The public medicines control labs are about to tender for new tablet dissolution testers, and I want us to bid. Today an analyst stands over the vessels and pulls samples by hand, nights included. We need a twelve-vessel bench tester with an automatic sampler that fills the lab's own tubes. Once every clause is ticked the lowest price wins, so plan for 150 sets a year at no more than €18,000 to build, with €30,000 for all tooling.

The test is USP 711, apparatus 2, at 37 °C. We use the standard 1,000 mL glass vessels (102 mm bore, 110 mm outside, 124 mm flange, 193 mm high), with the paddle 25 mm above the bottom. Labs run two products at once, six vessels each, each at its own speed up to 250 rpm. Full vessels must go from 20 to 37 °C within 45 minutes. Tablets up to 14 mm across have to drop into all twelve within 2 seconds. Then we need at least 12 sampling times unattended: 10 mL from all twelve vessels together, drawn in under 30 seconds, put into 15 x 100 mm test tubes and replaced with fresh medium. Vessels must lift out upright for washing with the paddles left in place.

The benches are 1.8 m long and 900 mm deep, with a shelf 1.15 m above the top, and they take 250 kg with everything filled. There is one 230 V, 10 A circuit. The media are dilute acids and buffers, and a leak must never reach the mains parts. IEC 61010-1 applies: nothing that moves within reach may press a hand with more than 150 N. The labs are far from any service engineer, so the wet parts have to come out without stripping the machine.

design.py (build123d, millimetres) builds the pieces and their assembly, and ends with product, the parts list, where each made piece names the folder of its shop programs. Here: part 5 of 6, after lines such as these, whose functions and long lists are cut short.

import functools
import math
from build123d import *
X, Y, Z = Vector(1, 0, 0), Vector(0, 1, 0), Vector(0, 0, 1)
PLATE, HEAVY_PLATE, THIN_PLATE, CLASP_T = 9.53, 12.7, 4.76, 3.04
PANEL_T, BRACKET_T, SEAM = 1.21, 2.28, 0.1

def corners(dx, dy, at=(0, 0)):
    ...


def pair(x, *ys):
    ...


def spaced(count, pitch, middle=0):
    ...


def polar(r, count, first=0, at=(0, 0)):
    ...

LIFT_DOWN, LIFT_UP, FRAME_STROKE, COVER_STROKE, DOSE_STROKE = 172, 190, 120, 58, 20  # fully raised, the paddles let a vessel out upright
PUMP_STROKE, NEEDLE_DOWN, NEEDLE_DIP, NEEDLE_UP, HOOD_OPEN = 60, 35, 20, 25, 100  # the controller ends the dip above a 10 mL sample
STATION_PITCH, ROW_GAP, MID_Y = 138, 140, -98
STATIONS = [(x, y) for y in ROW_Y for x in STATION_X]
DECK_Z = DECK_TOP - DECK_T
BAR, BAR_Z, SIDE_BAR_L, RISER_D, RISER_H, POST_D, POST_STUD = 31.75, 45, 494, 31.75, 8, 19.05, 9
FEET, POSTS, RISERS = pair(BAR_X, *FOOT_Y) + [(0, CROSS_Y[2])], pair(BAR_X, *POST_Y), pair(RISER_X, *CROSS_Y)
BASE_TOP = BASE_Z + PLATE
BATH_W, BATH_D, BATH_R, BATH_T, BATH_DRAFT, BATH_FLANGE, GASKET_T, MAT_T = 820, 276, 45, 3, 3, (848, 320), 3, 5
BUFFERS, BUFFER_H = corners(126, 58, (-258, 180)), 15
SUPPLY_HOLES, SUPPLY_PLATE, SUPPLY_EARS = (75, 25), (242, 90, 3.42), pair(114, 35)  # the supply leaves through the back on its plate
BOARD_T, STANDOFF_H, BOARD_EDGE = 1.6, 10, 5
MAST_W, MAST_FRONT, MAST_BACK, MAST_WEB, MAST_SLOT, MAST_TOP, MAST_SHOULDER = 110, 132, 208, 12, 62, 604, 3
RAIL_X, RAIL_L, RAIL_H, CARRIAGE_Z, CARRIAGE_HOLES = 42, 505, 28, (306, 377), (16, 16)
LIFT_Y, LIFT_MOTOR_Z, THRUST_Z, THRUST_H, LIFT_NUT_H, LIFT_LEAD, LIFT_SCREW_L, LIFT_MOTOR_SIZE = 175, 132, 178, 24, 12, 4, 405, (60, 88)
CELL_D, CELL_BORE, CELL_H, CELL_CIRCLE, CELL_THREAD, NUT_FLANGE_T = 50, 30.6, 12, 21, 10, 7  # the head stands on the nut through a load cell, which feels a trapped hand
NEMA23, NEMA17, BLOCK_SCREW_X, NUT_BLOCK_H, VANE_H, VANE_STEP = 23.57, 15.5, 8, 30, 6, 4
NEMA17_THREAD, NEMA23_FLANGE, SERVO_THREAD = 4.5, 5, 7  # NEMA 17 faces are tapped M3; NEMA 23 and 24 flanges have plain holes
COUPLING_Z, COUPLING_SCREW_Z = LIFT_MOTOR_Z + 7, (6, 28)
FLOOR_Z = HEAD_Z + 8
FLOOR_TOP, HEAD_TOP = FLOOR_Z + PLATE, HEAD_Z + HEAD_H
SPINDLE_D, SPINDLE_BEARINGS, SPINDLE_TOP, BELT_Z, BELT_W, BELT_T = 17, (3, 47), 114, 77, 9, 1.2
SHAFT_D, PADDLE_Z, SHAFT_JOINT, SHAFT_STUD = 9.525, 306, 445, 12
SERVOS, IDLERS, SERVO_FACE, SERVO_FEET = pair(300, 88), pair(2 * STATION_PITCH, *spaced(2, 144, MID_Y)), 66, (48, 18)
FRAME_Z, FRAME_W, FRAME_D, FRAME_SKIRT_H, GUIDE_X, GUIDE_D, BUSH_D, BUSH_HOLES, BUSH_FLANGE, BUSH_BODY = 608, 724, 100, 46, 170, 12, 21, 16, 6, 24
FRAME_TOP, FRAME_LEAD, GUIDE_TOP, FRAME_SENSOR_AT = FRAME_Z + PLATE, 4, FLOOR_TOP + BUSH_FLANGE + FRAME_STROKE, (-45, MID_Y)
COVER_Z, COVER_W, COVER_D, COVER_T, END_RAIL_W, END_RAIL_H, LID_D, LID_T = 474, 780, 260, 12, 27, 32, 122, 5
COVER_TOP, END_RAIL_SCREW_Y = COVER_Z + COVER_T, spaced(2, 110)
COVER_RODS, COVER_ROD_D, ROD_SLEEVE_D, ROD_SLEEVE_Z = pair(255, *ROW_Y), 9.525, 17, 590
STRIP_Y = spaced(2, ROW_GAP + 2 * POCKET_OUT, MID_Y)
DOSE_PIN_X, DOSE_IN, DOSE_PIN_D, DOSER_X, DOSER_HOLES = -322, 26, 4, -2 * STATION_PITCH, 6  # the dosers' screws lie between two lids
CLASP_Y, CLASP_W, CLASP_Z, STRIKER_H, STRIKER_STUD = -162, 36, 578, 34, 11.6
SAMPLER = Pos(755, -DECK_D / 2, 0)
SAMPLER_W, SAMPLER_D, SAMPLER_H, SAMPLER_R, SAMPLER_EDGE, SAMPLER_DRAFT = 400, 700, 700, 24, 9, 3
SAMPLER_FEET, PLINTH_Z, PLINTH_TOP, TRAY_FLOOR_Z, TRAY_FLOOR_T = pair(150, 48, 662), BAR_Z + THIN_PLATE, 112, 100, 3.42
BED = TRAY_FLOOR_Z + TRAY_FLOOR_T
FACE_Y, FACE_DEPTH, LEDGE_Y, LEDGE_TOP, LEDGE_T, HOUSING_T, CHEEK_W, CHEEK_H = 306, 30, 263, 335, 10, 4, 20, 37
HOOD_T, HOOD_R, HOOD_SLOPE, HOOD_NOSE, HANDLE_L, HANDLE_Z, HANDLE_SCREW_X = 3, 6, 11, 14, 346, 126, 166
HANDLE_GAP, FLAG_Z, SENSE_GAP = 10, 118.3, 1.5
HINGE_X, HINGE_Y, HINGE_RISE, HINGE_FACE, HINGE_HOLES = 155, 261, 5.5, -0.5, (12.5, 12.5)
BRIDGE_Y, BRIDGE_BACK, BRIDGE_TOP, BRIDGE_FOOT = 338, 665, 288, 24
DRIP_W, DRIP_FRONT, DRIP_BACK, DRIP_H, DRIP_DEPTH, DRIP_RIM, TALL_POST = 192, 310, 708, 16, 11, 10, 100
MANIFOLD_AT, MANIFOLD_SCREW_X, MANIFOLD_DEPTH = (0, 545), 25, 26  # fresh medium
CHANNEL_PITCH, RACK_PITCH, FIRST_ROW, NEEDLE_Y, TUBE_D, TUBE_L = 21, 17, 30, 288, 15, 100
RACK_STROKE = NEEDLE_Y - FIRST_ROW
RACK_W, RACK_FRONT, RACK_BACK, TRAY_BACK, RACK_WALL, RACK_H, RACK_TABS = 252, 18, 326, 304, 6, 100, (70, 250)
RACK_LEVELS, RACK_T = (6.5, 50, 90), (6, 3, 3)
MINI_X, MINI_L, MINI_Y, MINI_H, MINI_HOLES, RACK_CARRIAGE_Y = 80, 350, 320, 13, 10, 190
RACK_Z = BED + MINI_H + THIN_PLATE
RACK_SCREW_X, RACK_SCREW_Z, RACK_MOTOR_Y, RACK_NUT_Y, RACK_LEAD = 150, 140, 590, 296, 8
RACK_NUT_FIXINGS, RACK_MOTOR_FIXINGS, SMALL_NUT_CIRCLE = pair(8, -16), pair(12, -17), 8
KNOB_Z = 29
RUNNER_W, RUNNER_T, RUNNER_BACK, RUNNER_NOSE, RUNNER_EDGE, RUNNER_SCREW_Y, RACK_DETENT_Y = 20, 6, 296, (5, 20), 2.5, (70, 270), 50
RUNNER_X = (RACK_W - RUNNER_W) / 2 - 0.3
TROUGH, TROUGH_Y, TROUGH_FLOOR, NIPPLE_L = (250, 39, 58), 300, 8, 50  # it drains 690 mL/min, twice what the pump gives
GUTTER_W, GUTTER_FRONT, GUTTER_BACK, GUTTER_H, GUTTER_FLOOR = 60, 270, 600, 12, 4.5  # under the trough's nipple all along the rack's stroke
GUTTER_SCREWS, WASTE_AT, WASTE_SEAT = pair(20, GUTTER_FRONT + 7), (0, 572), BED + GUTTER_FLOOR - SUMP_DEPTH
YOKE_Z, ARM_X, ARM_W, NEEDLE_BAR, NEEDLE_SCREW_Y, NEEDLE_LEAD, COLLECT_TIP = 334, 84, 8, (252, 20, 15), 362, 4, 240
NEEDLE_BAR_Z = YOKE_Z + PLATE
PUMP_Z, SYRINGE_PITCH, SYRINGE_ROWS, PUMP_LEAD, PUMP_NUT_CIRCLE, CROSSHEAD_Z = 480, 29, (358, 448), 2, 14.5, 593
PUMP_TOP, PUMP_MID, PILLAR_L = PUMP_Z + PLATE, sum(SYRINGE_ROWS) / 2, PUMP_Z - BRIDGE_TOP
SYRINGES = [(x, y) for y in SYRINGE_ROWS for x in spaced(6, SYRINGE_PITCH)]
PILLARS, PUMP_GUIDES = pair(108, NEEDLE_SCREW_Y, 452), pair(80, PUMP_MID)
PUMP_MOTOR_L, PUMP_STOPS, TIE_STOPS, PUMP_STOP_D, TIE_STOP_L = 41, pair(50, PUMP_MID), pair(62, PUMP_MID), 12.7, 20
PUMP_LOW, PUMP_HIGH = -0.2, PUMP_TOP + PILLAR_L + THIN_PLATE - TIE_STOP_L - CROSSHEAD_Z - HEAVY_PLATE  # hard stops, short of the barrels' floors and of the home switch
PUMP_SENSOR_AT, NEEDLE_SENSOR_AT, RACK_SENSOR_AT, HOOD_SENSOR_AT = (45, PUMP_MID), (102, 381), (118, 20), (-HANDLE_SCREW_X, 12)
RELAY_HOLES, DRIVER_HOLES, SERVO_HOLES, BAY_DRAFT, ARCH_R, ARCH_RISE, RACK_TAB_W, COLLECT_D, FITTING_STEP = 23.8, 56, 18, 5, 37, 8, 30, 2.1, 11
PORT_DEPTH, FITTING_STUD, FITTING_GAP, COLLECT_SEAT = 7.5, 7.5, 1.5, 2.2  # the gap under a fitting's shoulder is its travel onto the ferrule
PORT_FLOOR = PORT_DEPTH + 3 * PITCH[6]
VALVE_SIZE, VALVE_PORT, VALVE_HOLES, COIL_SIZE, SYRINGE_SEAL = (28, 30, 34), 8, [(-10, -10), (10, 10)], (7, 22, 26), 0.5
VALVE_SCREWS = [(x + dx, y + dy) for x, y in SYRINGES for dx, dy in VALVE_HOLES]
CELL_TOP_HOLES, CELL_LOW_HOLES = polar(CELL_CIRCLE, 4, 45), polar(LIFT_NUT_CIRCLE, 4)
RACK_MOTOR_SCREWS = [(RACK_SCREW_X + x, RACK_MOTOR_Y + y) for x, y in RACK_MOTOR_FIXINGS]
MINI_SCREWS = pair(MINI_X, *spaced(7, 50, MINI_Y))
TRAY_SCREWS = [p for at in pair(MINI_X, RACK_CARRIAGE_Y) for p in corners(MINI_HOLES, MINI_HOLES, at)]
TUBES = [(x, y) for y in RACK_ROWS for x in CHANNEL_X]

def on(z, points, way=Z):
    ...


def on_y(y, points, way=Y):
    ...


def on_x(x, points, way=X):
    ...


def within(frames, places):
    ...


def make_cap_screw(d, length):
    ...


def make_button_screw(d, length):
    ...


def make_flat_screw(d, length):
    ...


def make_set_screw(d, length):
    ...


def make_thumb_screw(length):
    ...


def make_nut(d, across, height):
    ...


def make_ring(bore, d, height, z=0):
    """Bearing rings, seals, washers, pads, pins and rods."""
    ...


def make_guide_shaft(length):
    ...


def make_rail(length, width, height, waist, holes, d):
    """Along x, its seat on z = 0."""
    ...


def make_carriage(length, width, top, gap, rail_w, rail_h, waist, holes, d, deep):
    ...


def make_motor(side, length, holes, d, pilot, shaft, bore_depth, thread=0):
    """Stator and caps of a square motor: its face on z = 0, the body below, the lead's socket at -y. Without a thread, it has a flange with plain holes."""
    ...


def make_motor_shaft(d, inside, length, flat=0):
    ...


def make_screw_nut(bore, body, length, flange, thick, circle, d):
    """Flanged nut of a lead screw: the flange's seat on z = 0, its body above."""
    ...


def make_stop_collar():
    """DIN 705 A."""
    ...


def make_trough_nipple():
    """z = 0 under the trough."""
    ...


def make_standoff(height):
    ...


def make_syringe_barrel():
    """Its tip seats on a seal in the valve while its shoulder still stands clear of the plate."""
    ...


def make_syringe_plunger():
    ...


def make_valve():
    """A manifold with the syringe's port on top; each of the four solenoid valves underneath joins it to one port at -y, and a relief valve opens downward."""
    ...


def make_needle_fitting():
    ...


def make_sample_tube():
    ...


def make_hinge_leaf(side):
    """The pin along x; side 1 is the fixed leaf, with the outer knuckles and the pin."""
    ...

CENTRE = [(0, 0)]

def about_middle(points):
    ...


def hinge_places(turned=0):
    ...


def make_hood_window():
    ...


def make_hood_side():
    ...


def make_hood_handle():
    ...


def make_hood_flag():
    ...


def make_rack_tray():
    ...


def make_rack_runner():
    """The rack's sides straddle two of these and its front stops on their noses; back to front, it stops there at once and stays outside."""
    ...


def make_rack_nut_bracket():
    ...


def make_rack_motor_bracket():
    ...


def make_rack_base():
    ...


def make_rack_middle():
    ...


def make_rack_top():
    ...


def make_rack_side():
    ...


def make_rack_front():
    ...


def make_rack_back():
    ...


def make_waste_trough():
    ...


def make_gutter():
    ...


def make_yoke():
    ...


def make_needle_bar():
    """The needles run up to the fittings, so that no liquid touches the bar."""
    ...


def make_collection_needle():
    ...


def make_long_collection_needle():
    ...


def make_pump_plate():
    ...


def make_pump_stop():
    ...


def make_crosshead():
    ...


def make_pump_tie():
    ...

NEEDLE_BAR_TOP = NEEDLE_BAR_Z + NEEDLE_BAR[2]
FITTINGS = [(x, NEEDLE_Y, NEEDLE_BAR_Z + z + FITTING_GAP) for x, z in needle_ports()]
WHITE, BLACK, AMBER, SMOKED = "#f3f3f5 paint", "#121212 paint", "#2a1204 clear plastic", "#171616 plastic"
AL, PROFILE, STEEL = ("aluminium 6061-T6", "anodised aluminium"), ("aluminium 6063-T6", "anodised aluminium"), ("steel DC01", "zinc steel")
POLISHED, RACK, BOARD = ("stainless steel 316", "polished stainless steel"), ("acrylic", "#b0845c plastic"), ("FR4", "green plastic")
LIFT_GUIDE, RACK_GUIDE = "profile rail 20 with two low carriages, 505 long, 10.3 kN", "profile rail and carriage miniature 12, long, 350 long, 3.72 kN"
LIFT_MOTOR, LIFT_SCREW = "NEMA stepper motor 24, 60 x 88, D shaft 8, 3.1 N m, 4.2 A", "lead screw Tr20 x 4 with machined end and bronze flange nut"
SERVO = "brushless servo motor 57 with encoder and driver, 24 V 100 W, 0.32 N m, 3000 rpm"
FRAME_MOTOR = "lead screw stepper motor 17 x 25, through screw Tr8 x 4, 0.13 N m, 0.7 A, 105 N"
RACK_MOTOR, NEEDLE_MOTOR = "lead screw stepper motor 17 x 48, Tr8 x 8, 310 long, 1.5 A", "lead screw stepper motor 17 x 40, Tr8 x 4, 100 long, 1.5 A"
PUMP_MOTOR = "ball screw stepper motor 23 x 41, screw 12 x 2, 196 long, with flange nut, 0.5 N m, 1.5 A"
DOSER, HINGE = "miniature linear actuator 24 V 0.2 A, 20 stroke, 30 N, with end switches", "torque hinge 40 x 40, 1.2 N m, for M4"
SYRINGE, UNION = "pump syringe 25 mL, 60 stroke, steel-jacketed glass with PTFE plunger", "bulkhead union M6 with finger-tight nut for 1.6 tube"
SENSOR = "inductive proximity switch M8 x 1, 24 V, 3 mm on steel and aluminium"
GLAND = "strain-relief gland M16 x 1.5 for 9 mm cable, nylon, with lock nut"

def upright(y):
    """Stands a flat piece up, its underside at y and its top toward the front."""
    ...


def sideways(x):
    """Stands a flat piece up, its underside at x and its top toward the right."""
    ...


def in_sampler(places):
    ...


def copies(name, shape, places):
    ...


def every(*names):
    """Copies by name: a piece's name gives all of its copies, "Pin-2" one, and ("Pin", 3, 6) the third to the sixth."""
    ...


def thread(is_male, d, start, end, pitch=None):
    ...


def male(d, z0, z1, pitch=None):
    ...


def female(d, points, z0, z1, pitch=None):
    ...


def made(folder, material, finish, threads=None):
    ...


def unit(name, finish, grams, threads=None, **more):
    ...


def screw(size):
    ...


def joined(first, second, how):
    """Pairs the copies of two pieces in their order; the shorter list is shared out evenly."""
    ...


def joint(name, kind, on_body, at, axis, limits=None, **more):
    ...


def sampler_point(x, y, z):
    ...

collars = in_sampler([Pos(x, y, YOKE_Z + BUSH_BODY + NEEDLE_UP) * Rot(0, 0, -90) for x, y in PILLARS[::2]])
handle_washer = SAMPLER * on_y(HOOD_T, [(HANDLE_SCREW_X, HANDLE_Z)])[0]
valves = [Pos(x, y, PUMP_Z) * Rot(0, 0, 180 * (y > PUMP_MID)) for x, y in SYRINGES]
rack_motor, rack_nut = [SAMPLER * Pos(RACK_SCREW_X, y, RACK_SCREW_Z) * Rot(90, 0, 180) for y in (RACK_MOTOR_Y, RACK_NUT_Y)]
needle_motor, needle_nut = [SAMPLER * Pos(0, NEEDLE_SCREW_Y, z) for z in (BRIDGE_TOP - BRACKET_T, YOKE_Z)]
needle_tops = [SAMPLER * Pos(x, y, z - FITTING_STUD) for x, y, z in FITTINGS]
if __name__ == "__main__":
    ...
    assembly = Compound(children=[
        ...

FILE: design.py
        SAMPLER * upright(HOOD_T) * make_hood_window(),  # Hood window-1
        *copies("Hood side", make_hood_side(), in_sampler([sideways(x) for x in (-SAMPLER_W / 2, SAMPLER_W / 2 - HOOD_T)])),  # Hood side
        SAMPLER * Pos(0, 0, HANDLE_Z) * upright(-HANDLE_GAP) * make_hood_handle(),  # Hood handle-1
        *copies("Handle spacer", make_ring(4.3, 8, HANDLE_GAP), in_sampler(on_y(0, pair(HANDLE_SCREW_X, HANDLE_Z), -Y))),  # Handle spacer
        SAMPLER * Pos(HOOD_SENSOR_AT[0], 0, 0) * make_hood_flag(),  # Hood flag-1
        *copies("Handle screw", make_button_screw(4, 25), in_sampler(on_y(-HANDLE_GAP - 6.35, pair(HANDLE_SCREW_X, HANDLE_Z), -Y))),  # Handle screw
        *copies("Hinge fixed leaf", make_hinge_leaf(1), in_sampler(hinge_places())),  # Hinge fixed leaf
        *copies("Hinge moving leaf", make_hinge_leaf(-1), in_sampler(hinge_places(HOOD_SLOPE))),  # Hinge moving leaf
        *copies("Ledge screw", make_flat_screw(4, 14), in_sampler(within(hinge_places(), on(HINGE_FACE, pair(*HINGE_HOLES))))),  # Ledge screw
        *copies("Hood screw", make_flat_screw(4, 14), in_sampler(within(hinge_places(HOOD_SLOPE), on(HINGE_FACE, pair(HINGE_HOLES[0], -HINGE_HOLES[1]))))),  # Hood screw
        handle_washer * make_ring(4.3, 9, 0.8),  # Hood washer-1
        *copies("Hood nut", make_nut(4, 7, 3.2), [handle_washer * Pos(0, 0, 0.8)] + in_sampler(on_y(HOOD_T + PANEL_T, [(HOOD_SENSOR_AT[0], HANDLE_Z)]))),  # Hood nut
        # Sampler: rack
        *copies("Rack rail", make_rail(MINI_L, 12, 8, 10, spaced(7, 50), 3), in_sampler([Pos(x, y, BED) * Rot(0, 0, 90) for x, y in pair(MINI_X, MINI_Y)])),  # Rack rail
        *copies("Rack carriage", make_carriage(45.4, 27, MINI_H, 3, 12, 8, 10, (MINI_HOLES, MINI_HOLES), 3, 4), in_sampler([Pos(x, y, BED) * Rot(0, 0, 90) for x, y in pair(MINI_X, RACK_CARRIAGE_Y)])),  # Rack carriage
        *copies("Rack rail screw", make_cap_screw(3, 8), in_sampler(on(BED + 3.5, MINI_SCREWS))),  # Rack rail screw
        SAMPLER * Pos(0, 0, BED + MINI_H) * make_rack_tray(),  # Rack tray-1
        *copies("Tray screw", make_flat_screw(3, 8), in_sampler(on(RACK_Z, TRAY_SCREWS))),  # Tray screw
        *copies("Rack runner", make_rack_runner(), in_sampler(on(RACK_Z, pair(RUNNER_X, 0)))),  # Rack runner
        *copies("Runner screw", make_flat_screw(4, 10), in_sampler(on(RACK_Z + RUNNER_T, pair(RUNNER_X, *RUNNER_SCREW_Y)))),  # Runner screw
        SAMPLER * Pos(RACK_SCREW_X, RACK_MOTOR_Y, BED) * make_rack_motor_bracket(),  # Rack motor bracket-1
        SAMPLER * Pos(RACK_SCREW_X, RACK_NUT_Y, RACK_Z) * make_rack_nut_bracket(),  # Rack nut bracket-1
        *copies("Rack bracket screw", make_button_screw(4, 8), in_sampler(on(BED + BRACKET_T, RACK_MOTOR_SCREWS) + within([Pos(RACK_SCREW_X, RACK_NUT_Y, RACK_Z)], on(TRAY_FLOOR_T, RACK_NUT_FIXINGS)))),  # Rack bracket screw
        rack_motor * make_motor(42.3, 48, NEMA17, 3, 22, 8, 30, NEMA17_THREAD),  # Rack motor-1
        rack_motor * make_motor_shaft(8, 29.9, 310),  # Rack screw-1
        rack_nut * make_screw_nut(8, 10.2, 15, 22, 3.5, SMALL_NUT_CIRCLE, 3),  # Rack nut-1
        *copies("Small motor screw", make_button_screw(3, 6), within([rack_motor, needle_motor], on(BRACKET_T, corners(NEMA17, NEMA17)))),  # Small motor screw
        *copies("Small nut screw", make_cap_screw(3, 8), within([rack_nut, needle_nut], on(-3.5, polar(SMALL_NUT_CIRCLE, 4, 45), -Z))),  # Small nut screw
        SAMPLER * Pos(0, 0, RACK_Z + RACK_LEVELS[0]) * make_rack_base(),  # Rack base-1
        SAMPLER * Pos(0, 0, RACK_Z + RACK_LEVELS[1]) * make_rack_middle(),  # Rack middle-1
        SAMPLER * Pos(0, 0, RACK_Z + RACK_LEVELS[2]) * make_rack_top(),  # Rack top-1
        *copies("Rack side", make_rack_side(), in_sampler([Pos(0, 0, RACK_Z) * sideways(x) for x in (-RACK_W / 2 - RACK_WALL, RACK_W / 2)])),  # Rack side
        SAMPLER * Pos(0, 0, RACK_Z) * upright(RACK_FRONT) * make_rack_front(),  # Rack front-1
        SAMPLER * Pos(0, 0, RACK_Z) * upright(RACK_BACK) * make_rack_back(),  # Rack back-1
        in_sampler(on_y(RACK_FRONT, [(0, RACK_Z + KNOB_Z)]))[0] * make_nut(4, 7, 3.2),  # Knob nut-1
        in_sampler(on_y(RACK_FRONT - RACK_WALL, [(0, RACK_Z + KNOB_Z)], -Y))[0] * make_thumb_screw(10),  # Rack knob-1
        SAMPLER * Pos(0, TROUGH_Y, RACK_Z + RACK_LEVELS[1] + RACK_T[1]) * make_waste_trough(),  # Waste trough-1
        SAMPLER * Pos(0, TROUGH_Y, RACK_Z + RACK_LEVELS[1] + RACK_T[1]) * make_trough_nipple(),  # Trough nipple-1
        SAMPLER * Pos(0, 0, BED) * make_gutter(),  # Gutter-1
        *copies("Gutter screw", make_flat_screw(3, 16), in_sampler(on(BED + GUTTER_H, GUTTER_SCREWS))),  # Gutter screw
        *copies("Sample tube", make_sample_tube(), in_sampler(on(RACK_Z + RACK_LEVELS[0] + RACK_T[0], TUBES))),  # Sample tube
        # Sampler: needle bar and pump
        *copies("Pump shaft", make_guide_shaft(PILLAR_L), in_sampler(on(BRIDGE_TOP, PILLARS) + on(PUMP_TOP, PUMP_GUIDES))),  # Pump shaft
        *copies("Pump foot screw", make_button_screw(6, 12), in_sampler(on(BRIDGE_TOP - BRACKET_T, PILLARS, -Z) + on(PUMP_TOP + PILLAR_L + THIN_PLATE, PUMP_GUIDES))),  # Pump foot screw
        *copies("Pump plate screw", make_cap_screw(6, 20), in_sampler(on(PUMP_TOP, PILLARS) + on(PUMP_Z, PUMP_GUIDES + PUMP_STOPS, -Z))),  # Pump plate screw
        *copies("Pump stop", make_pump_stop(), in_sampler(on(PUMP_TOP, PUMP_STOPS))),  # Pump stop
        *copies("Tie stop screw", make_cap_screw(5, TIE_STOP_L), in_sampler(on(PUMP_TOP + PILLAR_L + THIN_PLATE, TIE_STOPS))),  # Tie stop screw
        needle_motor * make_motor(42.3, 40, NEMA17, 3, 22, 8, 30, NEMA17_THREAD),  # Needle motor-1
        needle_motor * make_motor_shaft(8, 29.9, 100),  # Needle lead screw-1
        needle_nut * make_screw_nut(8, 10.2, 15, 22, 3.5, SMALL_NUT_CIRCLE, 3),  # Needle nut-1
        *copies("Stop collar", make_stop_collar(), collars),  # Stop collar
        *copies("Collar screw", make_set_screw(6, 8), within(collars, on_x(GUIDE_D / 2 + 8, [(0, 6)]))),  # Collar screw
        SAMPLER * Pos(0, 0, YOKE_Z) * make_yoke(),  # Yoke-1
        SAMPLER * Pos(*NEEDLE_SENSOR_AT, NEEDLE_BAR_Z) * make_standoff(TALL_POST),  # Needle flag-1
        SAMPLER * Pos(0, NEEDLE_Y, NEEDLE_BAR_Z) * make_needle_bar(),  # Needle bar-1
        *copies("Needle bar screw", make_cap_screw(3, 16), in_sampler(on(NEEDLE_BAR_TOP - 3.5, pair(ARM_X, NEEDLE_Y)))),  # Needle bar screw
        *copies("Collection needle", make_collection_needle(), needle_tops[1::2]),  # Collection needle
        *copies("Long collection needle", make_long_collection_needle(), needle_tops[::2]),  # Long collection needle
        *copies("Ferrule", make_ring(COLLECT_D, 4.9, PORT_FLOOR + FITTING_GAP - FITTING_STUD), within(needle_tops[::2] + needle_tops[1::2], on(0, CENTRE, -Z))),  # Ferrule
        *copies("Needle fitting", make_needle_fitting(), in_sampler([Pos(*p) for p in FITTINGS])),  # Needle fitting
        SAMPLER * Pos(0, 0, PUMP_Z) * make_pump_plate(),  # Pump plate-1

        SAMPLER * Pos(0, PUMP_MID, PUMP_Z) * Rot(0, 0, -90) * make_motor(56.4, PUMP_MOTOR_L, NEMA23, 5, 38.1, 12, 30),  # Pump motor-1
        SAMPLER * Pos(0, PUMP_MID, PUMP_Z) * make_motor_shaft(12, 29.9, 196),  # Pump screw-1
        SAMPLER * Pos(0, PUMP_MID, CROSSHEAD_Z) * make_screw_nut(12, 20, 28, 37, 5, PUMP_NUT_CIRCLE, 4),  # Pump nut-1
        *copies("Pump motor screw", make_cap_screw(5, 12), in_sampler(on(PUMP_Z - NEMA23_FLANGE, corners(NEMA23, NEMA23, (0, PUMP_MID)), -Z))),  # Pump motor screw
        *copies("Pump nut screw", make_cap_screw(4, 16), in_sampler(on(CROSSHEAD_Z - 5, polar(PUMP_NUT_CIRCLE, 4, 45, (0, PUMP_MID)), -Z))),  # Pump nut screw
        *copies("Valve", make_valve(), in_sampler(valves)),  # Valve
        *copies("Valve screw", make_flat_screw(3, 16), in_sampler(on(PUMP_TOP, VALVE_SCREWS))),  # Valve screw
        *copies("Syringe seal", make_ring(2, 6.6, SYRINGE_SEAL), in_sampler(on(PUMP_Z - VALVE_PORT, SYRINGES))),  # Syringe seal
        *copies("Syringe barrel", make_syringe_barrel(), in_sampler(on(PUMP_TOP, SYRINGES))),  # Syringe barrel
        *copies("Syringe plunger", make_syringe_plunger(), in_sampler(on(PUMP_TOP, SYRINGES))),  # Syringe plunger
        SAMPLER * Pos(0, 0, CROSSHEAD_Z) * make_crosshead(),  # Crosshead-1
        *copies("Plunger screw", make_thumb_screw(20), in_sampler(on(CROSSHEAD_Z + HEAVY_PLATE, SYRINGES))),  # Plunger screw
        SAMPLER * Pos(0, 0, PUMP_TOP + PILLAR_L) * make_pump_tie(),  # Pump tie-1
    ])

    pieces = {
        "Base plate": made("base_plate", *AL),
        "Left bar": made("left_bar", *AL),
        "Right bar": made("right_bar", *AL),
        "Cross bar": made("cross_bar", *AL),
        "Riser": made("riser", *AL),
        "Cross screw": screw("ISO4762 M8x40"),
        "Riser screw": screw("ISO4762 M8x40"),
        "Post screw": screw("ISO4762 M8x50"),
        "Foot": made("foot", "stainless steel 304", "polished stainless steel"),
        "Foot pad": {"bought": "FOOT 30x3", "finish": "black rubber"},
        "Foot stem": {"bought": "ROD M12x60"},
        "Foot nut": {"bought": "ISO4032 M12"},
        "Deck post": made("deck_post", *AL, male(6, DECK_Z - BASE_TOP + 1.6, DECK_Z - BASE_TOP + POST_STUD)),
        "Base shell": made("base_shell", "ABS V0", WHITE),
        "Window bezel": made("window_bezel", "ABS", WHITE),
        "Shell screw": screw("ISO7380 M4x16"),
        "Back panel": made("back_panel", "steel DC01", WHITE),
        "Back insert": {"bought": "INSERT M4x6"},
        "Back screw": screw("ISO7380 M4x8"),
        "Cable gland": unit(GLAND, "black plastic", 6.4, male(16, 0, -7)),
        "Gland nut": unit(GLAND, "black plastic", 1.3, female(16, CENTRE, 0, 5)),
        "Power button": unit("panel push button 22 mm, latching, flush, 5 A, lit blue 24 V", "#3d78d8 anodised aluminium", 30, male(22, 0, -30, 1)),
        "Button nut": unit("panel nut M22 x 1", "nickel", 5, female(22, CENTRE, 0, 3, 1)),
        "Heating lamp": unit("signal lamp 12 mm, LED 24 V", "chrome", 9, male(12, 0, -22, 1)),
        "Lamp nut": unit("panel nut M12 x 1", "nickel", 2, female(12, CENTRE, 0, 2.5, 1)),
        "Mains inlet": unit("IEC appliance inlet C14, 10 A, with fuse, screwed", "black plastic", 16),
        "Inlet screw": screw("ISO7380 M3x10"),
        "Link socket": unit("circular flange socket, 20 mm, 8 pins, 5 A", "nickel", 25, male(20, 2, 12, 1)),
        "Link screw": screw("ISO7380 M3x8"),
        "Link plug": unit("circular cable plug, metal, 20 mm, 8 pins, 5 A", "nickel", 35, female(20, CENTRE, 3, 12, 1)),
        "Drain valve": unit("drain coupling with shut-off, M16 x 1.5, 10 mm barb", "stainless steel", 150, male(16, 0, -38)),
        "Deck": made("deck", "aluminium 6061-T6", WHITE, female(6, POSTS, 0, POST_STUD + 1.2)),
        "Bath": made("bath", "PETG", "clear"),
        "Bath gasket": made("bath_gasket", "foam", "grey rubber"),
        "Bath mat": made("bath_mat", "foam", "#aab4bc plastic"),
        "Bath spacer": unit("spacer sleeve 4.3 x 6 x 5, stainless", "stainless steel", 0.5),
        "Bath washer": unit("large washer ISO 7093 M4", "stainless steel", 0.8),
        "Bath screw": screw("ISO4762 M4x12"),
        "Bath fitting": unit("bulkhead hose fitting M16 x 1.5 with seal, PP, 10 mm barb", "white plastic", 6, male(16, 0, -12)),
        "Return elbow": unit("bulkhead hose elbow M16 x 1.5 with seal, PP, 10 mm barb", "white plastic", 7, male(16, 8, -BATH_T)),
        "Float switch": unit("side float switch M16 x 1.5 with seal, PP, 24 V 0.5 A", "white plastic", 18, male(16, 0, -14)),
        "Bath nut": unit("lock nut M16 x 1.5, PP", "white plastic", 2, female(16, CENTRE, 0, 5)),
        "Drain fitting": unit("tank connector M16 x 1.5 with seal, PP", "white plastic", 5, male(16, 0, -20)),
        "Drain elbow": unit("hose elbow, female M16 x 1.5 with seal to 10 mm barb, PP", "white plastic", 8, female(16, CENTRE, -10, -20)),
        "Hose clip": unit("mini screw hose clamp 13 to 15, stainless", "stainless steel", 5, material="stainless steel 304"),
        "Bath probe": unit("Pt1000 probe 3 x 150 in a PTFE sheath, M6 head", "black plastic", 14, male(6, 0, -8)),
        "Grommet": unit("push-in rubber cable bush 16 for a 20 hole", "grey rubber", 3, material="rubber"),
        "Lock pin": unit("slotted spring pin ISO 8752 3 x 12, stainless", "stainless steel", 0.4, material="stainless spring steel 301", flexible=True),
        "Ball plunger": unit("press-in ball plunger 5 x 6, stainless, 1.2 stroke, 8 N", "stainless steel", 0.6),
        "Vessel collar": made("vessel_collar", "ABS", "#8fdbe8 plastic"),
        "Vessel": unit("dissolution vessel 1000 mL, USP 711", "clear", 560, material="glass"),
        "Splash wall": made("splash_wall", "stainless steel 304", "#b4bcc4 paint"),
        "Splash screw": screw("ISO7380 M4x8"),
        "Buffer": unit("rubber buffer 15 x 15, M4 stud and socket", "black rubber", 6, male(4, 0, -8) + female(4, CENTRE, BUFFER_H, BUFFER_H - 7)),
        "Circulator plate": made("circulator_plate", *AL),
        "Buffer screw": screw("ISO7380 M4x10"),
        "Water pump": unit("magnetic-drive circulating pump 24 V 20 W, 12 L/min, with speed signal", "black plastic", 750),
        "Heater": unit("flow heater 230 V 1500 W with thermostat and thermal fuse", "stainless steel", 1300),
        "Circulator screw": screw("ISO4762 M4x8"),
        "Supply plate": made("supply_plate", "aluminium 5052-H32", "aluminium"),
        "Supply plate screw": screw("ISO4762 M4x12"),
        "Tester supply": unit("enclosed power supply 24 V 350 W", "aluminium", 760, female(4, corners(*SUPPLY_HOLES), 0, 5)),
        "Tester supply screw": screw("ISO10642 M4x8"),
        "Heater relay": unit("panel triac relay, zero-crossing, 230 V 25 A, 24 V input", "black plastic", 110),
        "Mains relay": unit("flange power relay, 24 V coil 0.9 W, two make contacts 15 A at 250 V AC", "black plastic", 40),
        "Lift driver": unit("stepper driver 20 to 50 V, 4.2 A, with stall alarm, enabled while ENA conducts", "black paint", 230),
        "Main relay": unit("flange power relay, 24 V coil with diode, one make contact 20 A at 28 V DC", "black plastic", 33),
        "Unit screw": screw("ISO7380 M4x10"),
        "Earth washer": unit("toothed lock washer DIN 6797 A M4", "zinc steel", 0.2, material="spring steel"),
        "Earth tag": unit("ring terminal M4", "tin", 0.35, material="copper"),
        "Earth screw": screw("ISO4762 M4x8"),
        "Earth stud": screw("ISO7380 M4x8"),
        "Earth nut": {"bought": "ISO4032 M4"},
        "Base board": made("base_board", *BOARD),
        "Standoff": unit("hexagon standoff M3 x 10, male-female", "brass", 2, male(3, 0, -6) + female(3, CENTRE, STANDOFF_H, 3)),
        "Board screw": screw("ISO4762 M3x6"),
        "Mast": made("mast", *PROFILE),
        "Mast screw": screw("ISO4762 M6x25"),
        "Dowel": {"bought": "ISO2338 5x16"},
        "Mast cap": made("mast_cap", "mild steel S235", "zinc steel"),
        "Mast cap screw": screw("ISO10642 M5x16"),
        "Lift rail": unit(LIFT_GUIDE, "ground steel", 1050),
        "Lift carriage": unit(LIFT_GUIDE, "ground steel", 240, female(5, corners(*CARRIAGE_HOLES), RAIL_H, RAIL_H - 7)),
        "Rail screw": screw("ISO4762 M5x16"),
        "Lift motor plate": made("lift_motor_plate", *AL),
        "Lift motor": unit(LIFT_MOTOR, "black paint", 1380),
        "Lift motor shaft": unit(LIFT_MOTOR, "steel", 20),
        "Lift motor screw": screw("ISO4762 M5x12"),
        "Coupling": unit("set-screw disc coupling 30 x 34, bores 8 and 12, 6 N m", "aluminium", 55, [thread(False, 4, (r, 0, z), (15, 0, z)) for r, z in zip((4, 6), COUPLING_SCREW_Z)]),
        "Coupling screw": screw("ISO4026 M4x8"),
        "Thrust block": made("thrust_block", *AL),
        "Thrust outer ring": unit("angular contact ball bearing 7201", "ground steel", 24),
        "Thrust inner ring": unit("angular contact ball bearing 7201", "ground steel", 13),
        "Thrust cap": made("thrust_cap", "mild steel S235", "zinc steel"),
        "Thrust screw": screw("ISO10642 M4x12"),
        "Lift screw": unit(LIFT_SCREW, "rolled steel", 880, male(12, -20, -32, 1)),
        "Lift nut": unit(LIFT_SCREW, "bronze", 185),
        "Load cell": unit("through-hole load cell 50 x 12, tension and compression 2 kN, 2 mV/V", "stainless steel", 100, female(4, CELL_TOP_HOLES, CELL_H, CELL_H - CELL_THREAD) + female(5, CELL_LOW_HOLES, 0, CELL_THREAD)),
        "Cell screw": screw("ISO4762 M4x16"),
        "Lock nut": unit("self-locking bearing nut M12 x 1", "black steel", 12, female(12, CENTRE, 0, 8, 1)),
        "Web screw": screw("ISO4762 M5x20"),
        "Home switch": unit(SENSOR + ", normally closed, 20 long, lead out at the side", "nickel", 6, male(8, 0, -18, 1)),
        "Cable clip": unit("nylon P-clip for 3 mm cable, M4", "black plastic", 0.5),
        "Clip screw": screw("ISO7380 M4x8"),
        "Lift nut block": made("lift_nut_block", *AL),
        "Lift nut screw": screw("ISO7380 M5x16"),
        "Inner column": made("inner_column", *PROFILE),
        "Carriage plate": made("carriage_plate", *AL),
        "Column screw": screw("ISO10642 M4x16"),
        "Carriage screw": screw("ISO4762 M5x10"),
        "Nut block screw": screw("ISO4762 M5x16"),
        "Column sleeve": made("column_sleeve", "aluminium 6063-T6", "#97a3ae anodised aluminium"),
        "Sleeve screw": screw("ISO4762 M6x25"),
        "Column wiper": made("column_wiper", "acetal (POM)", "grey plastic"),
        "Wiper washer": screw("ISO7089 M6"),
        "Wiper screw": screw("ISO7380 M6x16"),
        "Column flange": made("column_flange", "ABS", WHITE),
        "Flange screw": screw("ISO4762 M4x25"),
        "Head floor": made("head_floor", *AL),
        "Head screw": screw("ISO4762 M6x25"),
        "Head rib": made("head_rib", *AL),
        "Rib screw": screw("ISO10642 M6x20"),
        "Head shell": made("head_shell", "ABS V0", WHITE),
        "Rim screw": screw("ISO7380 M3x12"),
        "Screen": unit("8 inch touch panel computer 1024 x 768, open frame 183 x 141, 24 V 10 W", "#0b55cc plastic", 520),
        "Side post": made("side_post", "ABS", "white plastic"),
        "Middle post": made("middle_post", "ABS", "white plastic"),
        "Head board": made("head_board", *BOARD),
        "Trunk socket": unit("circular panel socket with tethered dust cap, M16 x 1.5, 2 pins 20 A and 4 pins 5 A", "#2438a8 plastic", 14, male(16, 0, -16) + male(20, 2, 12, 1)),
        "Trunk plug": unit("circular cable plug, plastic, 2 sleeves 20 A and 4 sleeves 5 A", "#2438a8 plastic", 20, female(20, CENTRE, 3, 12, 1)),
        "Head socket": unit("circular panel socket with tethered dust cap, M16 x 1.5, 14 pins, 3 A", "#2438a8 plastic", 12, male(16, 0, -16) + male(20, 2, 12, 1)),
        "Head lamp": unit("flat panel lamp, M16 x 1.5, red LED 24 V 0.4 W", "#d8323c plastic", 8, male(16, 0, -16)),
        "Head plug": unit("circular cable plug, plastic, 14 pins, 3 A", "#2438a8 plastic", 18, female(20, CENTRE, 3, 12, 1)),
        "Data port": unit("panel USB socket with lead", "black plastic", 14, female(3, pair(14, 0), 0, 8)),
        "Port screw": screw("ISO10642 M3x16"),
        "Cartridge": made("cartridge", *AL),
        "Cartridge screw": screw("ISO4762 M4x12"),
        "Spindle outer ring": {"bought": "BEARING 6003"},
        "Spindle inner ring": {"bought": "BEARING 6003"},
        "Bearing spacer": made("bearing_spacer", "aluminium 6061-T6", "aluminium"),
        "Circlip": dict(unit("internal circlip DIN 472 35 x 1.5", "black steel", 3, material="spring steel"), flexible=True),
        "Lip seal": unit("shaft seal 17 x 26 x 6, FKM", "grey rubber", 4, material="rubber FKM"),
        "Spindle": made("spindle", "stainless steel 303", "stainless steel"),
        "Spindle pulley": unit("timing pulley HTD 3M, 60 teeth, 9 mm belt, bore 17", "aluminium", 92, [thread(False, 5, (8.5, 0, -10.1), (16.5, 0, -10.1))]),
        "Pulley screw": screw("ISO4026 M5x8"),
        "Shaft clamp": made("shaft_clamp", "aluminium 6061-T6", WHITE),
        "Clamp seat screw": screw("ISO4026 M4x8"),
        "Clamp shaft screw": screw("ISO4026 M4x10"),
        "Upper shaft": made("upper_shaft", *POLISHED, female(6, CENTRE, 0, SHAFT_STUD + 2)),
        "Paddle shaft": made("paddle_shaft", *POLISHED, male(6, SHAFT_JOINT - PADDLE_Z + 2, SHAFT_JOINT - PADDLE_Z + SHAFT_STUD)),
        "Paddle blade": made("paddle_blade", *POLISHED),
        "Servo bracket": made("servo_bracket", *STEEL),
        "Bracket screw": screw("ISO4762 M5x10"),
        "Servo": unit(SERVO, "black paint", 950, female(4, corners(SERVO_HOLES, SERVO_HOLES), 0, -SERVO_THREAD)),
        "Servo shaft": unit(SERVO, "steel", 21),
        "Servo screw": screw("ISO7380 M4x8"),
        "Servo pulley": unit("timing pulley HTD 3M, 20 teeth, 9 mm belt, bore 8", "aluminium", 11, [thread(False, 3, (4, 0, -10.1), (8, 0, -10.1))]),
        "Servo pulley screw": screw("ISO4026 M3x4"),
        "Idler post": made("idler_post", "stainless steel 303", "stainless steel", male(8, -2, -9, 1)),
        "Idler inner ring": {"bought": "BEARING 6201"},
        "Idler outer ring": {"bought": "BEARING 6201"},
        "Idler washer": unit("large washer ISO 7093 M5", "stainless steel", 1.5),
        "Idler screw": screw("ISO7380 M5x10"),
        "Belt": dict(unit("timing belt HTD 3M, 9 wide, endless, 1245 long", "black rubber", 25, material="rubber"), flexible=True),
        "Frame plate": made("frame_plate", *AL),
        "Frame skirt": made("frame_skirt", "aluminium 5052-H32", "aluminium"),
        "Skirt screw": screw("ISO7380 M3x8"),
        "Guide shaft": unit("hardened stainless shaft 12 h6 x 176, ends tapped M6", "stainless steel", 150, female(6, CENTRE, 0, 15) + female(6, CENTRE, GUIDE_TOP - FRAME_TOP, GUIDE_TOP - FRAME_TOP - 15)),
        "Stop washer": unit("washer NF E 25-514 M6, medium", "stainless steel", 1.1),
        "Stop screw": screw("ISO7380 M6x12"),
        "Guide screw": screw("ISO10642 M6x20"),
        "Ball bush": unit("linear ball bush 12 x 21 x 30, oval flange, 510 N", "ground steel", 62),
        "Bush screw": screw("ISO4762 M4x14"),
        "Frame motor": unit(FRAME_MOTOR, "black paint", 150, female(3, corners(NEMA17, NEMA17), 0, -NEMA17_THREAD)),
        "Frame rotor": unit(FRAME_MOTOR, "brass", 21),
        "Frame screw": unit(FRAME_MOTOR, "stainless steel", 65, male(5, 0, -8)),
        "Frame motor screw": screw("ISO4762 M3x10"),
        "Home flag": unit("hexagon standoff M3 x 30, male-female", "stainless steel", 6, male(3, 0, -6)),
        "Sampling needle": made("sampling_needle", *POLISHED),
        "Refill needle": made("refill_needle", *POLISHED),
        "Needle screw": screw("ISO4026 M3x4"),
        "Needle coupler": unit("compression reducing union 3 to 1.6, PEEK, with nuts and ferrules, 35 bar", "light grey plastic", 0.8),
        "Tip filter": unit("cannula filter 10 micron, porous polyethylene", "white plastic", 0.2),
        "Vessel probe": unit("Pt1000 probe 3 x 155, M6 head with plug-in lead", "stainless steel", 14, male(6, 0, -8)),
        "Line holder": unit("nylon ratchet cable clamp for bundles of 6 to 13, on an M4 stud", "white plastic", 2, male(4, 0, -8)),
        "Cover plate": made("cover_plate", "ABS", "white plastic", female(5, about_middle([(0, CLASP_Y)]), 0, COVER_T)),
        "End rail": made("end_rail", "PA12", "#85878d paint"),
        "End rail screw": screw("ISO4762 M4x16"),
        "Vessel lid": made("vessel_lid", "rubber EPDM", "white rubber"),
        "Cover rod": made("cover_rod", "acetal (POM)", "white plastic"),
        "Rod washer": unit("large washer ISO 7093 M6", "stainless steel", 2.8),
        "Rod screw": screw("ISO7380 M6x16"),
        "Rod sleeve": made("rod_sleeve", *AL),
        "Rod bush": made("rod_bush", "PTFE", "white plastic"),
        "Cover screw": screw("ISO10642 M5x25"),
        "Dosing strip": made("dosing_strip", "acetal (POM)", "white plastic"),
        "Dosing slide": made("dosing_slide", "acetal (POM)", "#55585e plastic"),
        "Strip screw": unit("thumb screw M4 x 30, plastic head", "white plastic", 4, male(4, 0, -30)),
        "Slide pin": unit("slotted spring pin ISO 8752 4 x 12, stainless", "stainless steel", 0.7, material="stainless spring steel 301", flexible=True),
        "Doser": unit(DOSER, "light grey plastic", 16, female(3, pair(DOSER_HOLES, 0), 0, 5)),
        "Doser rod": unit(DOSER, "aluminium", 4),
        "Doser screw": screw("ISO10642 M3x16"),
        "Striker": made("striker", "acetal (POM)", "white plastic", male(5, -1.5, -STRIKER_STUD)),
        "Clasp bracket": made("clasp_bracket", "aluminium 5052-H32", "aluminium"),
        "Clasp bracket screw": screw("ISO7380 M4x10"),
        "Clasp": unit("push-push grab catch with microswitch, 150 N", "white plastic", 20),
        "Clasp screw": screw("ISO7380 M3x16"),
        "Sampler floor": made("sampler_floor", "steel DC01", BLACK),
        "Foot pillar": made("foot_pillar", *AL),
        "Pillar screw": screw("ISO7380 M6x16"),
        "Plinth": made("plinth", "ABS", WHITE),
        "Foot plate": made("foot_plate", *AL),
        "Bridge": made("bridge", "steel DC01", BLACK),
        "Clinch nut": {"bought": "CLINCH M4"},
        "Small clinch nut": {"bought": "CLINCH M3"},
        "Floor grommet": unit("rubber grommet 16 for a 20 hole in 3.4 sheet", "black rubber", 2, material="rubber"),
        "Bridge grommet": unit("rubber grommet 16 for a 20 hole in 2.3 sheet", "black rubber", 2, material="rubber"),
        "Bridge screw": screw("ISO4762 M4x8"),
        "Housing": made("housing", "ABS V0", WHITE),
        "Housing screw": screw("ISO7380 M4x10"),
        "Front panel": made("front_panel", "ABS", WHITE),
        "Pump pane": made("pump_pane", "acrylic", "clear"),
        "Front stay": made("front_stay", "ABS", "white plastic"),
        "Stay screw": screw("ISO4762 M4x16"),
        "Valve cover": made("valve_cover", "acrylic", "#19b9e0 plastic"),
        "Valve cover screw": screw("ISO7380 M3x6"),
        "Valve cover insert": {"bought": "INSERT M3x3"},
        "Bay union": unit(UNION + ", short", "#1c5cb8 plastic", 1, male(6, 0, -8)),
        "Union nut": screw("ISO4035 M6"),
        "Ledge": made("ledge", "ABS", WHITE),
        "Cheek": made("cheek", "ABS", WHITE),
        "Sampler back": made("sampler_back", "steel DC01", WHITE),
        "Anchor screw": screw("ISO7380 M4x10"),
        "Bulkhead": made("bulkhead", "acetal (POM)", "light grey plastic"),
        "Bulkhead screw": screw("ISO7380 M3x16"),
        "Medium manifold": unit("manifold, one inlet for 3.2 tube to twelve outlets for 1.6 tube, with nuts, PP", "white plastic", 55, female(3, pair(MANIFOLD_SCREW_X, 0), 0, -8)),
        "Manifold screw": screw("ISO7380 M3x8"),
        "Sample union": unit(UNION, "#f0581c plastic", 1, male(6, 0, -12)),
        "Refill union": unit(UNION, "#1c3f94 plastic", 1, male(6, 0, -12)),
        "Sampler supply": unit("enclosed power supply 24 V 150 W", "aluminium", 480, female(3, corners(58.5, 38.5), 0, 5)),
        "Sampler supply screw": screw("ISO7380 M3x6"),
        "Limit switch": unit(SENSOR + ", 30 long", "nickel", 10, male(8, 0, -28, 1)),
        "Switch nut": {"bought": "ISO4035 M8x1"},
        "Sampler board": made("sampler_board", *BOARD),
        "Tray post": unit("hexagon standoff M3 x 100, male-female", "stainless steel", 20, male(3, 0, -6) + female(3, CENTRE, TALL_POST, TALL_POST - 7)),
        "Drip tray": made("drip_tray", "HDPE", "white plastic"),
        "Drip tray screw": screw("ISO7380 M3x20"),
        "Spout": unit("hose barb M6 to 6 mm with seal, PP", "white plastic", 0.6, male(6, 0, -8)),
        "Hood": made("hood", "acrylic", SMOKED),
        "Hood strip": made("hood_strip", "aluminium 6061-T6", "black anodised aluminium"),
        "Hood sleeve": unit("spacer sleeve 4.3 x 6 x 3, stainless", "stainless steel", 0.3),
        "Hood window": made("hood_window", "acrylic", AMBER),
        "Hood side": made("hood_side", "acrylic", SMOKED),
        "Hood handle": made("hood_handle", "aluminium 6061-T6", "polished aluminium"),
        "Handle spacer": unit("spacer sleeve 4.3 x 8 x 10", "polished aluminium", 1),
        "Hood flag": made("hood_flag", *STEEL),
        "Handle screw": screw("ISO7380 M4x25"),
        "Hinge fixed leaf": unit(HINGE, "light grey paint", 22),
        "Hinge moving leaf": unit(HINGE, "light grey paint", 18),
        "Ledge screw": screw("ISO10642 M4x14"),
        "Hood screw": screw("ISO10642 M4x14"),
        "Hood washer": screw("ISO7089 M4"),
        "Hood nut": screw("ISO4032 M4"),
        "Rack rail": unit(RACK_GUIDE, "ground steel", 228),
        "Rack carriage": unit(RACK_GUIDE, "ground steel", 54, female(3, corners(MINI_HOLES, MINI_HOLES), MINI_H, MINI_H - 4)),
        "Rack rail screw": screw("ISO4762 M3x8"),
        "Rack tray": made("rack_tray", "aluminium 6061-T6", "black anodised aluminium"),
        "Tray screw": screw("ISO10642 M3x8"),
        "Rack runner": made("rack_runner", "acetal (POM)", "black plastic"),
        "Runner screw": screw("ISO10642 M4x10"),
        "Rack motor bracket": made("rack_motor_bracket", *STEEL),
        "Rack nut bracket": made("rack_nut_bracket", *STEEL),
        "Rack bracket screw": screw("ISO7380 M4x8"),
        "Rack motor": unit(RACK_MOTOR, "black paint", 364, female(3, corners(NEMA17, NEMA17), 0, -NEMA17_THREAD)),
        "Rack screw": unit(RACK_MOTOR, "stainless steel", 105),
        "Rack nut": unit(RACK_MOTOR, "brass", 14),
        "Small motor screw": screw("ISO7380 M3x6"),
        "Small nut screw": screw("ISO4762 M3x8"),
        "Rack base": made("rack_base", *RACK),
        "Rack middle": made("rack_middle", *RACK),
        "Rack top": made("rack_top", *RACK),
        "Rack side": made("rack_side", *RACK),
        "Rack front": made("rack_front", "acrylic", "#4a3428 plastic"),
        "Rack back": made("rack_back", *RACK),
        "Knob nut": screw("ISO4032 M4"),
        "Rack knob": unit("thumb screw M4 x 10, stainless", "polished stainless steel", 8, male(4, 0, -10)),
        "Waste trough": made("waste_trough", "HDPE", "white plastic"),
        "Trough nipple": unit("drain nipple 8 x 5 x 58, one end M8, PP", "white plastic", 1.6, male(8, 0, TROUGH_FLOOR)),
        "Gutter": made("gutter", "HDPE", "black plastic"),
        "Gutter screw": screw("ISO10642 M3x16"),
        "Sample tube": dict(unit("test tube 15 x 100, 10 mL, amber glass", "#c98a4a plastic", 9, material="glass"), prop=True),
        "Pump shaft": unit("hardened shaft 12 h6 x 192, ends tapped M6", "ground steel", 165, female(6, CENTRE, 0, 15) + female(6, CENTRE, PILLAR_L, PILLAR_L - 15)),
        "Pump foot screw": screw("ISO7380 M6x12"),
        "Pump plate screw": screw("ISO4762 M6x20"),
        "Pump stop": made("pump_stop", "aluminium 6061-T6", "aluminium"),
        "Tie stop screw": screw("ISO4762 M5x20"),
        "Needle motor": unit(NEEDLE_MOTOR, "black paint", 290, female(3, corners(NEMA17, NEMA17), 0, -NEMA17_THREAD)),
        "Needle lead screw": unit(NEEDLE_MOTOR, "stainless steel", 35),
        "Needle nut": unit(NEEDLE_MOTOR, "brass", 14),
        "Stop collar": unit("set collar DIN 705 A 12", "zinc steel", 24, [thread(False, 6, (6, 0, 6), (11, 0, 6))]),
        "Collar screw": screw("ISO4026 M6x8"),
        "Yoke": made("yoke", *AL),
        "Needle flag": unit("hexagon standoff M3 x 100, male-female", "stainless steel", 20, male(3, 0, -6)),
        "Needle bar": made("needle_bar", "acetal (POM)", "white plastic"),
        "Needle bar screw": screw("ISO4762 M3x16"),
        "Collection needle": made("collection_needle", *POLISHED),
        "Long collection needle": made("long_collection_needle", *POLISHED),
        "Ferrule": unit("flat-bottom ferrule for 2.1 tube, ETFE", "yellow plastic", 0.1),
        "Needle fitting": unit("Luer adapter M6 with finger-tight nut, PEEK", "#4a44c4 plastic", 2, male(6, 0, -FITTING_STUD)),
        "Pump plate": made("pump_plate", *AL),
        "Pump motor": unit(PUMP_MOTOR, "black paint", 470),
        "Pump screw": unit(PUMP_MOTOR, "stainless steel", 170),
        "Pump nut": unit(PUMP_MOTOR, "ground steel", 70),
        "Pump motor screw": screw("ISO4762 M5x12"),
        "Pump nut screw": screw("ISO4762 M4x16"),
        "Valve": unit("PEEK manifold of four media-separated 2/2 solenoid valves, 7 wide, 24 V 0.9 W each, with a 3 bar relief valve", "black plastic", 90, female(8, CENTRE, 0, -VALVE_PORT) + female(3, VALVE_HOLES, 0, -8)),
        "Valve screw": screw("ISO10642 M3x16"),
        "Syringe seal": unit("sealing washer 2 x 6.6 x 0.5, PTFE", "white plastic", 0.04, material="PTFE"),
        "Syringe barrel": unit(SYRINGE, "polished stainless steel", 75, male(8, 2 - PLATE, SYRINGE_SEAL - PLATE - VALVE_PORT)),
        "Syringe plunger": unit(SYRINGE, "stainless steel", 60, female(4, CENTRE, CROSSHEAD_Z - PUMP_TOP, CROSSHEAD_Z - PUMP_TOP - 10)),
        "Crosshead": made("crosshead", *AL),
        "Plunger screw": unit("thumb screw M4 x 20, stainless", "stainless steel", 9, male(4, 0, -20)),
        "Pump tie": made("pump_tie", *AL),
    }

    stations, sides = range(1, len(STATIONS) + 1), ("left", "right")
    bodies = {
        "frame": every("Base plate"),
        "lift screw": every("Lift motor shaft", "Coupling", "Coupling screw", "Lift screw", "Lock nut", "Thrust inner ring"),
        "lift": every(
            "Lift carriage", "Lift nut", "Load cell", "Cell screw", "Lift nut block", "Lift nut screw", "Inner column", "Carriage plate", "Column screw", ("Dowel", 3, 4), "Carriage screw", "Nut block screw", "Head floor", "Head screw", "Head rib", "Rib screw", ("Cable clip", 6, 8), ("Clip screw", 6, 8),
            "Head shell", "Rim screw", "Screen", "Side post", "Middle post", "Head board", ("Standoff", 5, 8), ("Board screw", 5, 8), "Trunk socket", "Trunk plug", "Head socket", "Head plug", "Head lamp", "Data port", "Port screw",
            "Cartridge", "Cartridge screw", "Spindle outer ring", "Bearing spacer", "Circlip", "Lip seal", "Servo bracket", "Bracket screw", "Servo", "Servo screw", "Idler post", "Idler inner ring",
            "Idler washer", "Idler screw", "Belt", ("Ball bush", 1, 2), ("Bush screw", 1, 4), "Frame motor", "Frame motor screw", "Home switch-3", "Switch nut-9", "Rod sleeve",
            "Rod bush", ("Line holder", 7, 10), "Clasp bracket", "Clasp bracket screw", "Clasp", "Clasp screw"),
        **{f"spindle {k}": every(("Spindle inner ring", 2 * k - 1, 2 * k), *[f"{name}-{k}" for name in (
            "Spindle", "Spindle pulley", "Pulley screw", "Shaft clamp", "Clamp seat screw", "Clamp shaft screw", "Upper shaft", "Paddle shaft", "Paddle blade")]) for k in stations},
        **{f"{side} servo": [f"{name}-{k}" for name in ("Servo shaft", "Servo pulley", "Servo pulley screw")] for k, side in enumerate(sides, 1)},
        **{f"idler {k}": [f"Idler outer ring-{k}"] for k in range(1, 5)},
        "frame rotor": every("Frame rotor"),
        "sampling frame": every("Frame plate", "Frame skirt", "Skirt screw", "Guide shaft", "Guide screw", "Stop washer", "Stop screw", "Frame screw", "Home flag", "Sampling needle", "Refill needle", "Needle screw", "Needle coupler", "Tip filter", "Vessel probe", ("Line holder", 1, 6)),
        "cover": every("Cover plate", "End rail", "End rail screw", "Vessel lid", "Cover rod", "Rod washer", "Rod screw", "Cover screw", "Dosing strip", "Strip screw", "Doser", "Doser screw", "Striker"),
        **{f"{row} dosing": [f"{name}-{k}" for name in ("Dosing slide", "Slide pin", "Doser rod")] for k, row in enumerate(("front", "rear"), 1)},
        "rack screw": every("Rack screw"),
        "rack": every("Rack carriage", "Rack tray", "Tray screw", "Rack runner", "Runner screw", ("Ball plunger", 13, 14), "Rack nut bracket", ("Rack bracket screw", 3, 4), "Rack nut", ("Small nut screw", 1, 4),
                      "Rack base", "Rack middle", "Rack top", "Rack side", "Rack front", "Rack back", "Rack knob", "Knob nut", "Waste trough", "Trough nipple", "Sample tube"),
        "needle screw": every("Needle lead screw"),
        "needles": every("Yoke", "Needle nut", ("Small nut screw", 5, 8), ("Ball bush", 3, 4), ("Bush screw", 5, 8), "Needle bar", "Needle bar screw", "Collection needle", "Long collection needle", "Ferrule", "Needle fitting", "Needle flag"),
        "pump screw": every("Pump screw"),
        "pump": every("Crosshead", "Pump nut", "Pump nut screw", ("Ball bush", 5, 6), ("Bush screw", 9, 12), "Syringe plunger", "Plunger screw"),
        "hood": every("Hood", "Hood strip", "Hood sleeve", "Hood window", "Hood side", "Hood handle", "Handle spacer", "Handle screw", "Hood flag", "Hinge moving leaf", "Hood screw", "Hood washer", "Hood nut"),
    }

    # Set screws, foot stems, idler posts, the frame screw's stud and all screws on the pump, the needle bar and the circulator go in with thread-locker.
    joins = [join for pairing in (
        ("Foot pad", "Foot", "glue"), ("Window bezel", "Base shell", "glue"), ("Bath mat", "Base plate", "glue"),
        *[(f"Hose clip-{k}", barb, "clamp") for k, barb in enumerate(("Bath fitting-1", "Return elbow", "Drain elbow-1", "Drain valve", "Water pump", "Heater", "Water pump", "Heater", "Drain elbow-2"), 1)],
        ("Grommet", "Deck", "press"), ("Floor grommet", "Sampler floor", "snap"), ("Bridge grommet", "Bridge", "snap"),
        ("Back insert", "Base shell", "press"), ("Valve cover insert", "Front panel", "press"),  # melted in
        (("Clinch nut", 1, 15), "Bridge", "press"), (("Clinch nut", 16, 19), "Sampler back", "press"), (("Clinch nut", 20, 23), "Sampler floor", "press"), (("Clinch nut", 24, 25), "Bridge", "press"),
        (("Small clinch nut", 1, 6), "Bridge", "press"), (("Small clinch nut", 7, 16), "Sampler back", "press"),
        ("Vessel", "Vessel collar", "glue"),
        ("Vessel collar", "Deck", "rests"), ("Vessel collar", ("Ball plunger", 1, 12), "snap"),  # a bayonet: its three lugs keep an empty vessel from floating up
        (("Ball plunger", 1, 12), "Deck", "press"), ("Lock pin", "Deck", "press"), (("Dowel", 1, 2), "Mast", "press"), (("Dowel", 3, 4), "Carriage plate", "press"),
        ("Thrust inner ring", "Lift screw", "press"),
        ("Screen", "Head shell", "glue"), ("Side post", "Head shell", "glue"), ("Middle post", "Head shell", "glue"),
        ("Spindle inner ring", "Spindle", "press"), ("Lip seal", "Cartridge", "press"), ("Circlip", "Cartridge", "snap"),
        ("Paddle blade", "Paddle shaft", "weld"),  # TIG, ground flush
        (("Needle coupler", 1, 12), "Sampling needle", "crimp"), (("Needle coupler", 13, 24), "Refill needle", "crimp"),  # each nut closes its ferrule
        ("Tip filter", "Sampling needle", "press"), ("Vessel lid", "Cover plate", "glue"), ("Rod sleeve", "Head floor", "press"), (("Rod bush", 1, 4), "Rod sleeve", "press"), (("Rod bush", 5, 8), "Rod sleeve", "press"),
        ("Slide pin", "Doser rod", "press"), ("Dosing slide", "Slide pin", "snap"),
        ("Pump pane", "Front panel", "glue"), ("Front stay", "Front panel", "glue"), ("Front stay", "Ledge", "glue"), ("Ledge", "Front panel", "glue"), ("Cheek", "Ledge", "glue"), ("Cheek", "Front panel", "glue"),
        ("Hood side", "Hood", "glue"), ("Hood side", "Hood window", "glue"), ("Hood window", "Hood", "glue"),
        ("Hood strip", "Hood", "glue"),  # with elastic tape, which lets the acrylic expand
        (("Ball plunger", 13, 14), "Rack runner", "press"), ("Rack side", "Rack base", "glue"), ("Rack side", "Rack middle", "glue"), ("Rack side", "Rack top", "glue"), ("Rack side", "Rack front", "glue"), ("Rack side", "Rack back", "glue"),
        ("Rack side", "Rack tray", "rests"), ("Waste trough", "Rack middle", "rests"), ("Sample tube", "Rack base", "rests"),
        (("Ferrule", 1, 6), "Long collection needle", "crimp"), (("Ferrule", 7, 12), "Collection needle", "crimp"),  # squeezed onto it by the fitting above
    ) for join in joined(*pairing)]

    joints = [
        joint("lift", "slide", "frame", (0, MAST_BACK + RAIL_H, CARRIAGE_Z[0]), Z, (-LIFT_DOWN, LIFT_UP)),
        joint("lift screw", "hinge", "frame", (0, LIFT_Y, THRUST_Z), Z),
        *[joint(f"spindle {k}", "hinge", "lift", (*STATIONS[k - 1], FLOOR_TOP + 30), Z) for k in stations],
        *[joint(f"{side} servo", "hinge", "lift", (*at, FLOOR_TOP + SERVO_FACE), Z) for side, at in zip(sides, SERVOS)],
        *[joint(f"idler {k}", "hinge", "lift", (*at, FLOOR_TOP + BELT_Z), Z) for k, at in enumerate(IDLERS, 1)],
        joint("sampling frame", "slide", "lift", (0, MID_Y, FLOOR_Z), Z, (-FRAME_STROKE, 0)),
        joint("frame rotor", "hinge", "lift", (0, MID_Y, FLOOR_TOP), Z),
        joint("cover", "slide", "lift", (0, MID_Y, ROD_SLEEVE_Z), Z, (0, COVER_STROKE), holds_by="hand"),  # at the top the clasp holds it until it is pushed again
        *[joint(f"{row} dosing", "slide", "cover", (0, y, COVER_TOP), X, (0, DOSE_STROKE)) for row, y in zip(("front", "rear"), STRIP_Y)],
        joint("rack", "slide", "frame", sampler_point(0, RACK_CARRIAGE_Y, BED + MINI_H), Y, (0, RACK_STROKE)),
        joint("rack screw", "hinge", "frame", rack_motor.position, Y),
        joint("needles", "slide", "frame", needle_nut.position, Z, (-NEEDLE_DOWN, NEEDLE_UP)),
        joint("needle screw", "hinge", "frame", needle_motor.position, Z),
        joint("pump", "slide", "frame", sampler_point(0, PUMP_MID, CROSSHEAD_Z), Z, (PUMP_LOW, PUMP_HIGH)),
        joint("pump screw", "hinge", "frame", sampler_point(0, PUMP_MID, PUMP_Z), Z),
        joint("hood", "hinge", "frame", sampler_point(0, HINGE_Y, LEDGE_TOP + HINGE_RISE), -X, (0, HOOD_OPEN), holds_by=["Hinge moving leaf-1", "Hinge fixed leaf-1"]),
    ]

    # Each belt joins its servo to six spindles; the first of the six carries the drive.
    belt_groups = [[k for k in stations if STATIONS[k - 1][0] * side > 0] for side in (-1, 1)]
    couples = [
        {"follows": follows, "drive": drive, "ratio": way * 360 / lead, "between": between, "unit": True}
        for follows, drive, way, lead, between in (
            ("lift screw", "lift", -1, LIFT_LEAD, ["Lift screw-1", "Lift nut-1"]), ("frame rotor", "sampling frame", -1, FRAME_LEAD, ["Frame rotor-1", "Frame screw-1"]),
            ("rack screw", "rack", -1, RACK_LEAD, ["Rack screw-1", "Rack nut-1"]), ("needle screw", "needles", -1, NEEDLE_LEAD, ["Needle lead screw-1", "Needle nut-1"]),
            ("pump screw", "pump", -1, PUMP_LEAD, ["Pump screw-1", "Pump nut-1"]))
    ]
    for n, (first, *others) in enumerate(belt_groups, 1):
        wheels = [(f"{sides[n - 1]} servo", f"Servo pulley-{n}", False), *[(f"spindle {k}", f"Spindle pulley-{k}", False) for k in others], *[(f"idler {k}", f"Idler outer ring-{k}", True) for k in (2 * n - 1, 2 * n)]]
        couples += [{"follows": follows, "drive": f"spindle {first}", "between": [wheel, f"Spindle pulley-{first}"], "belt": f"Belt-{n}", "crossed": crossed} for follows, wheel, crossed in wheels]
    left, right = (f"spindle {members[0]}" for members in belt_groups)
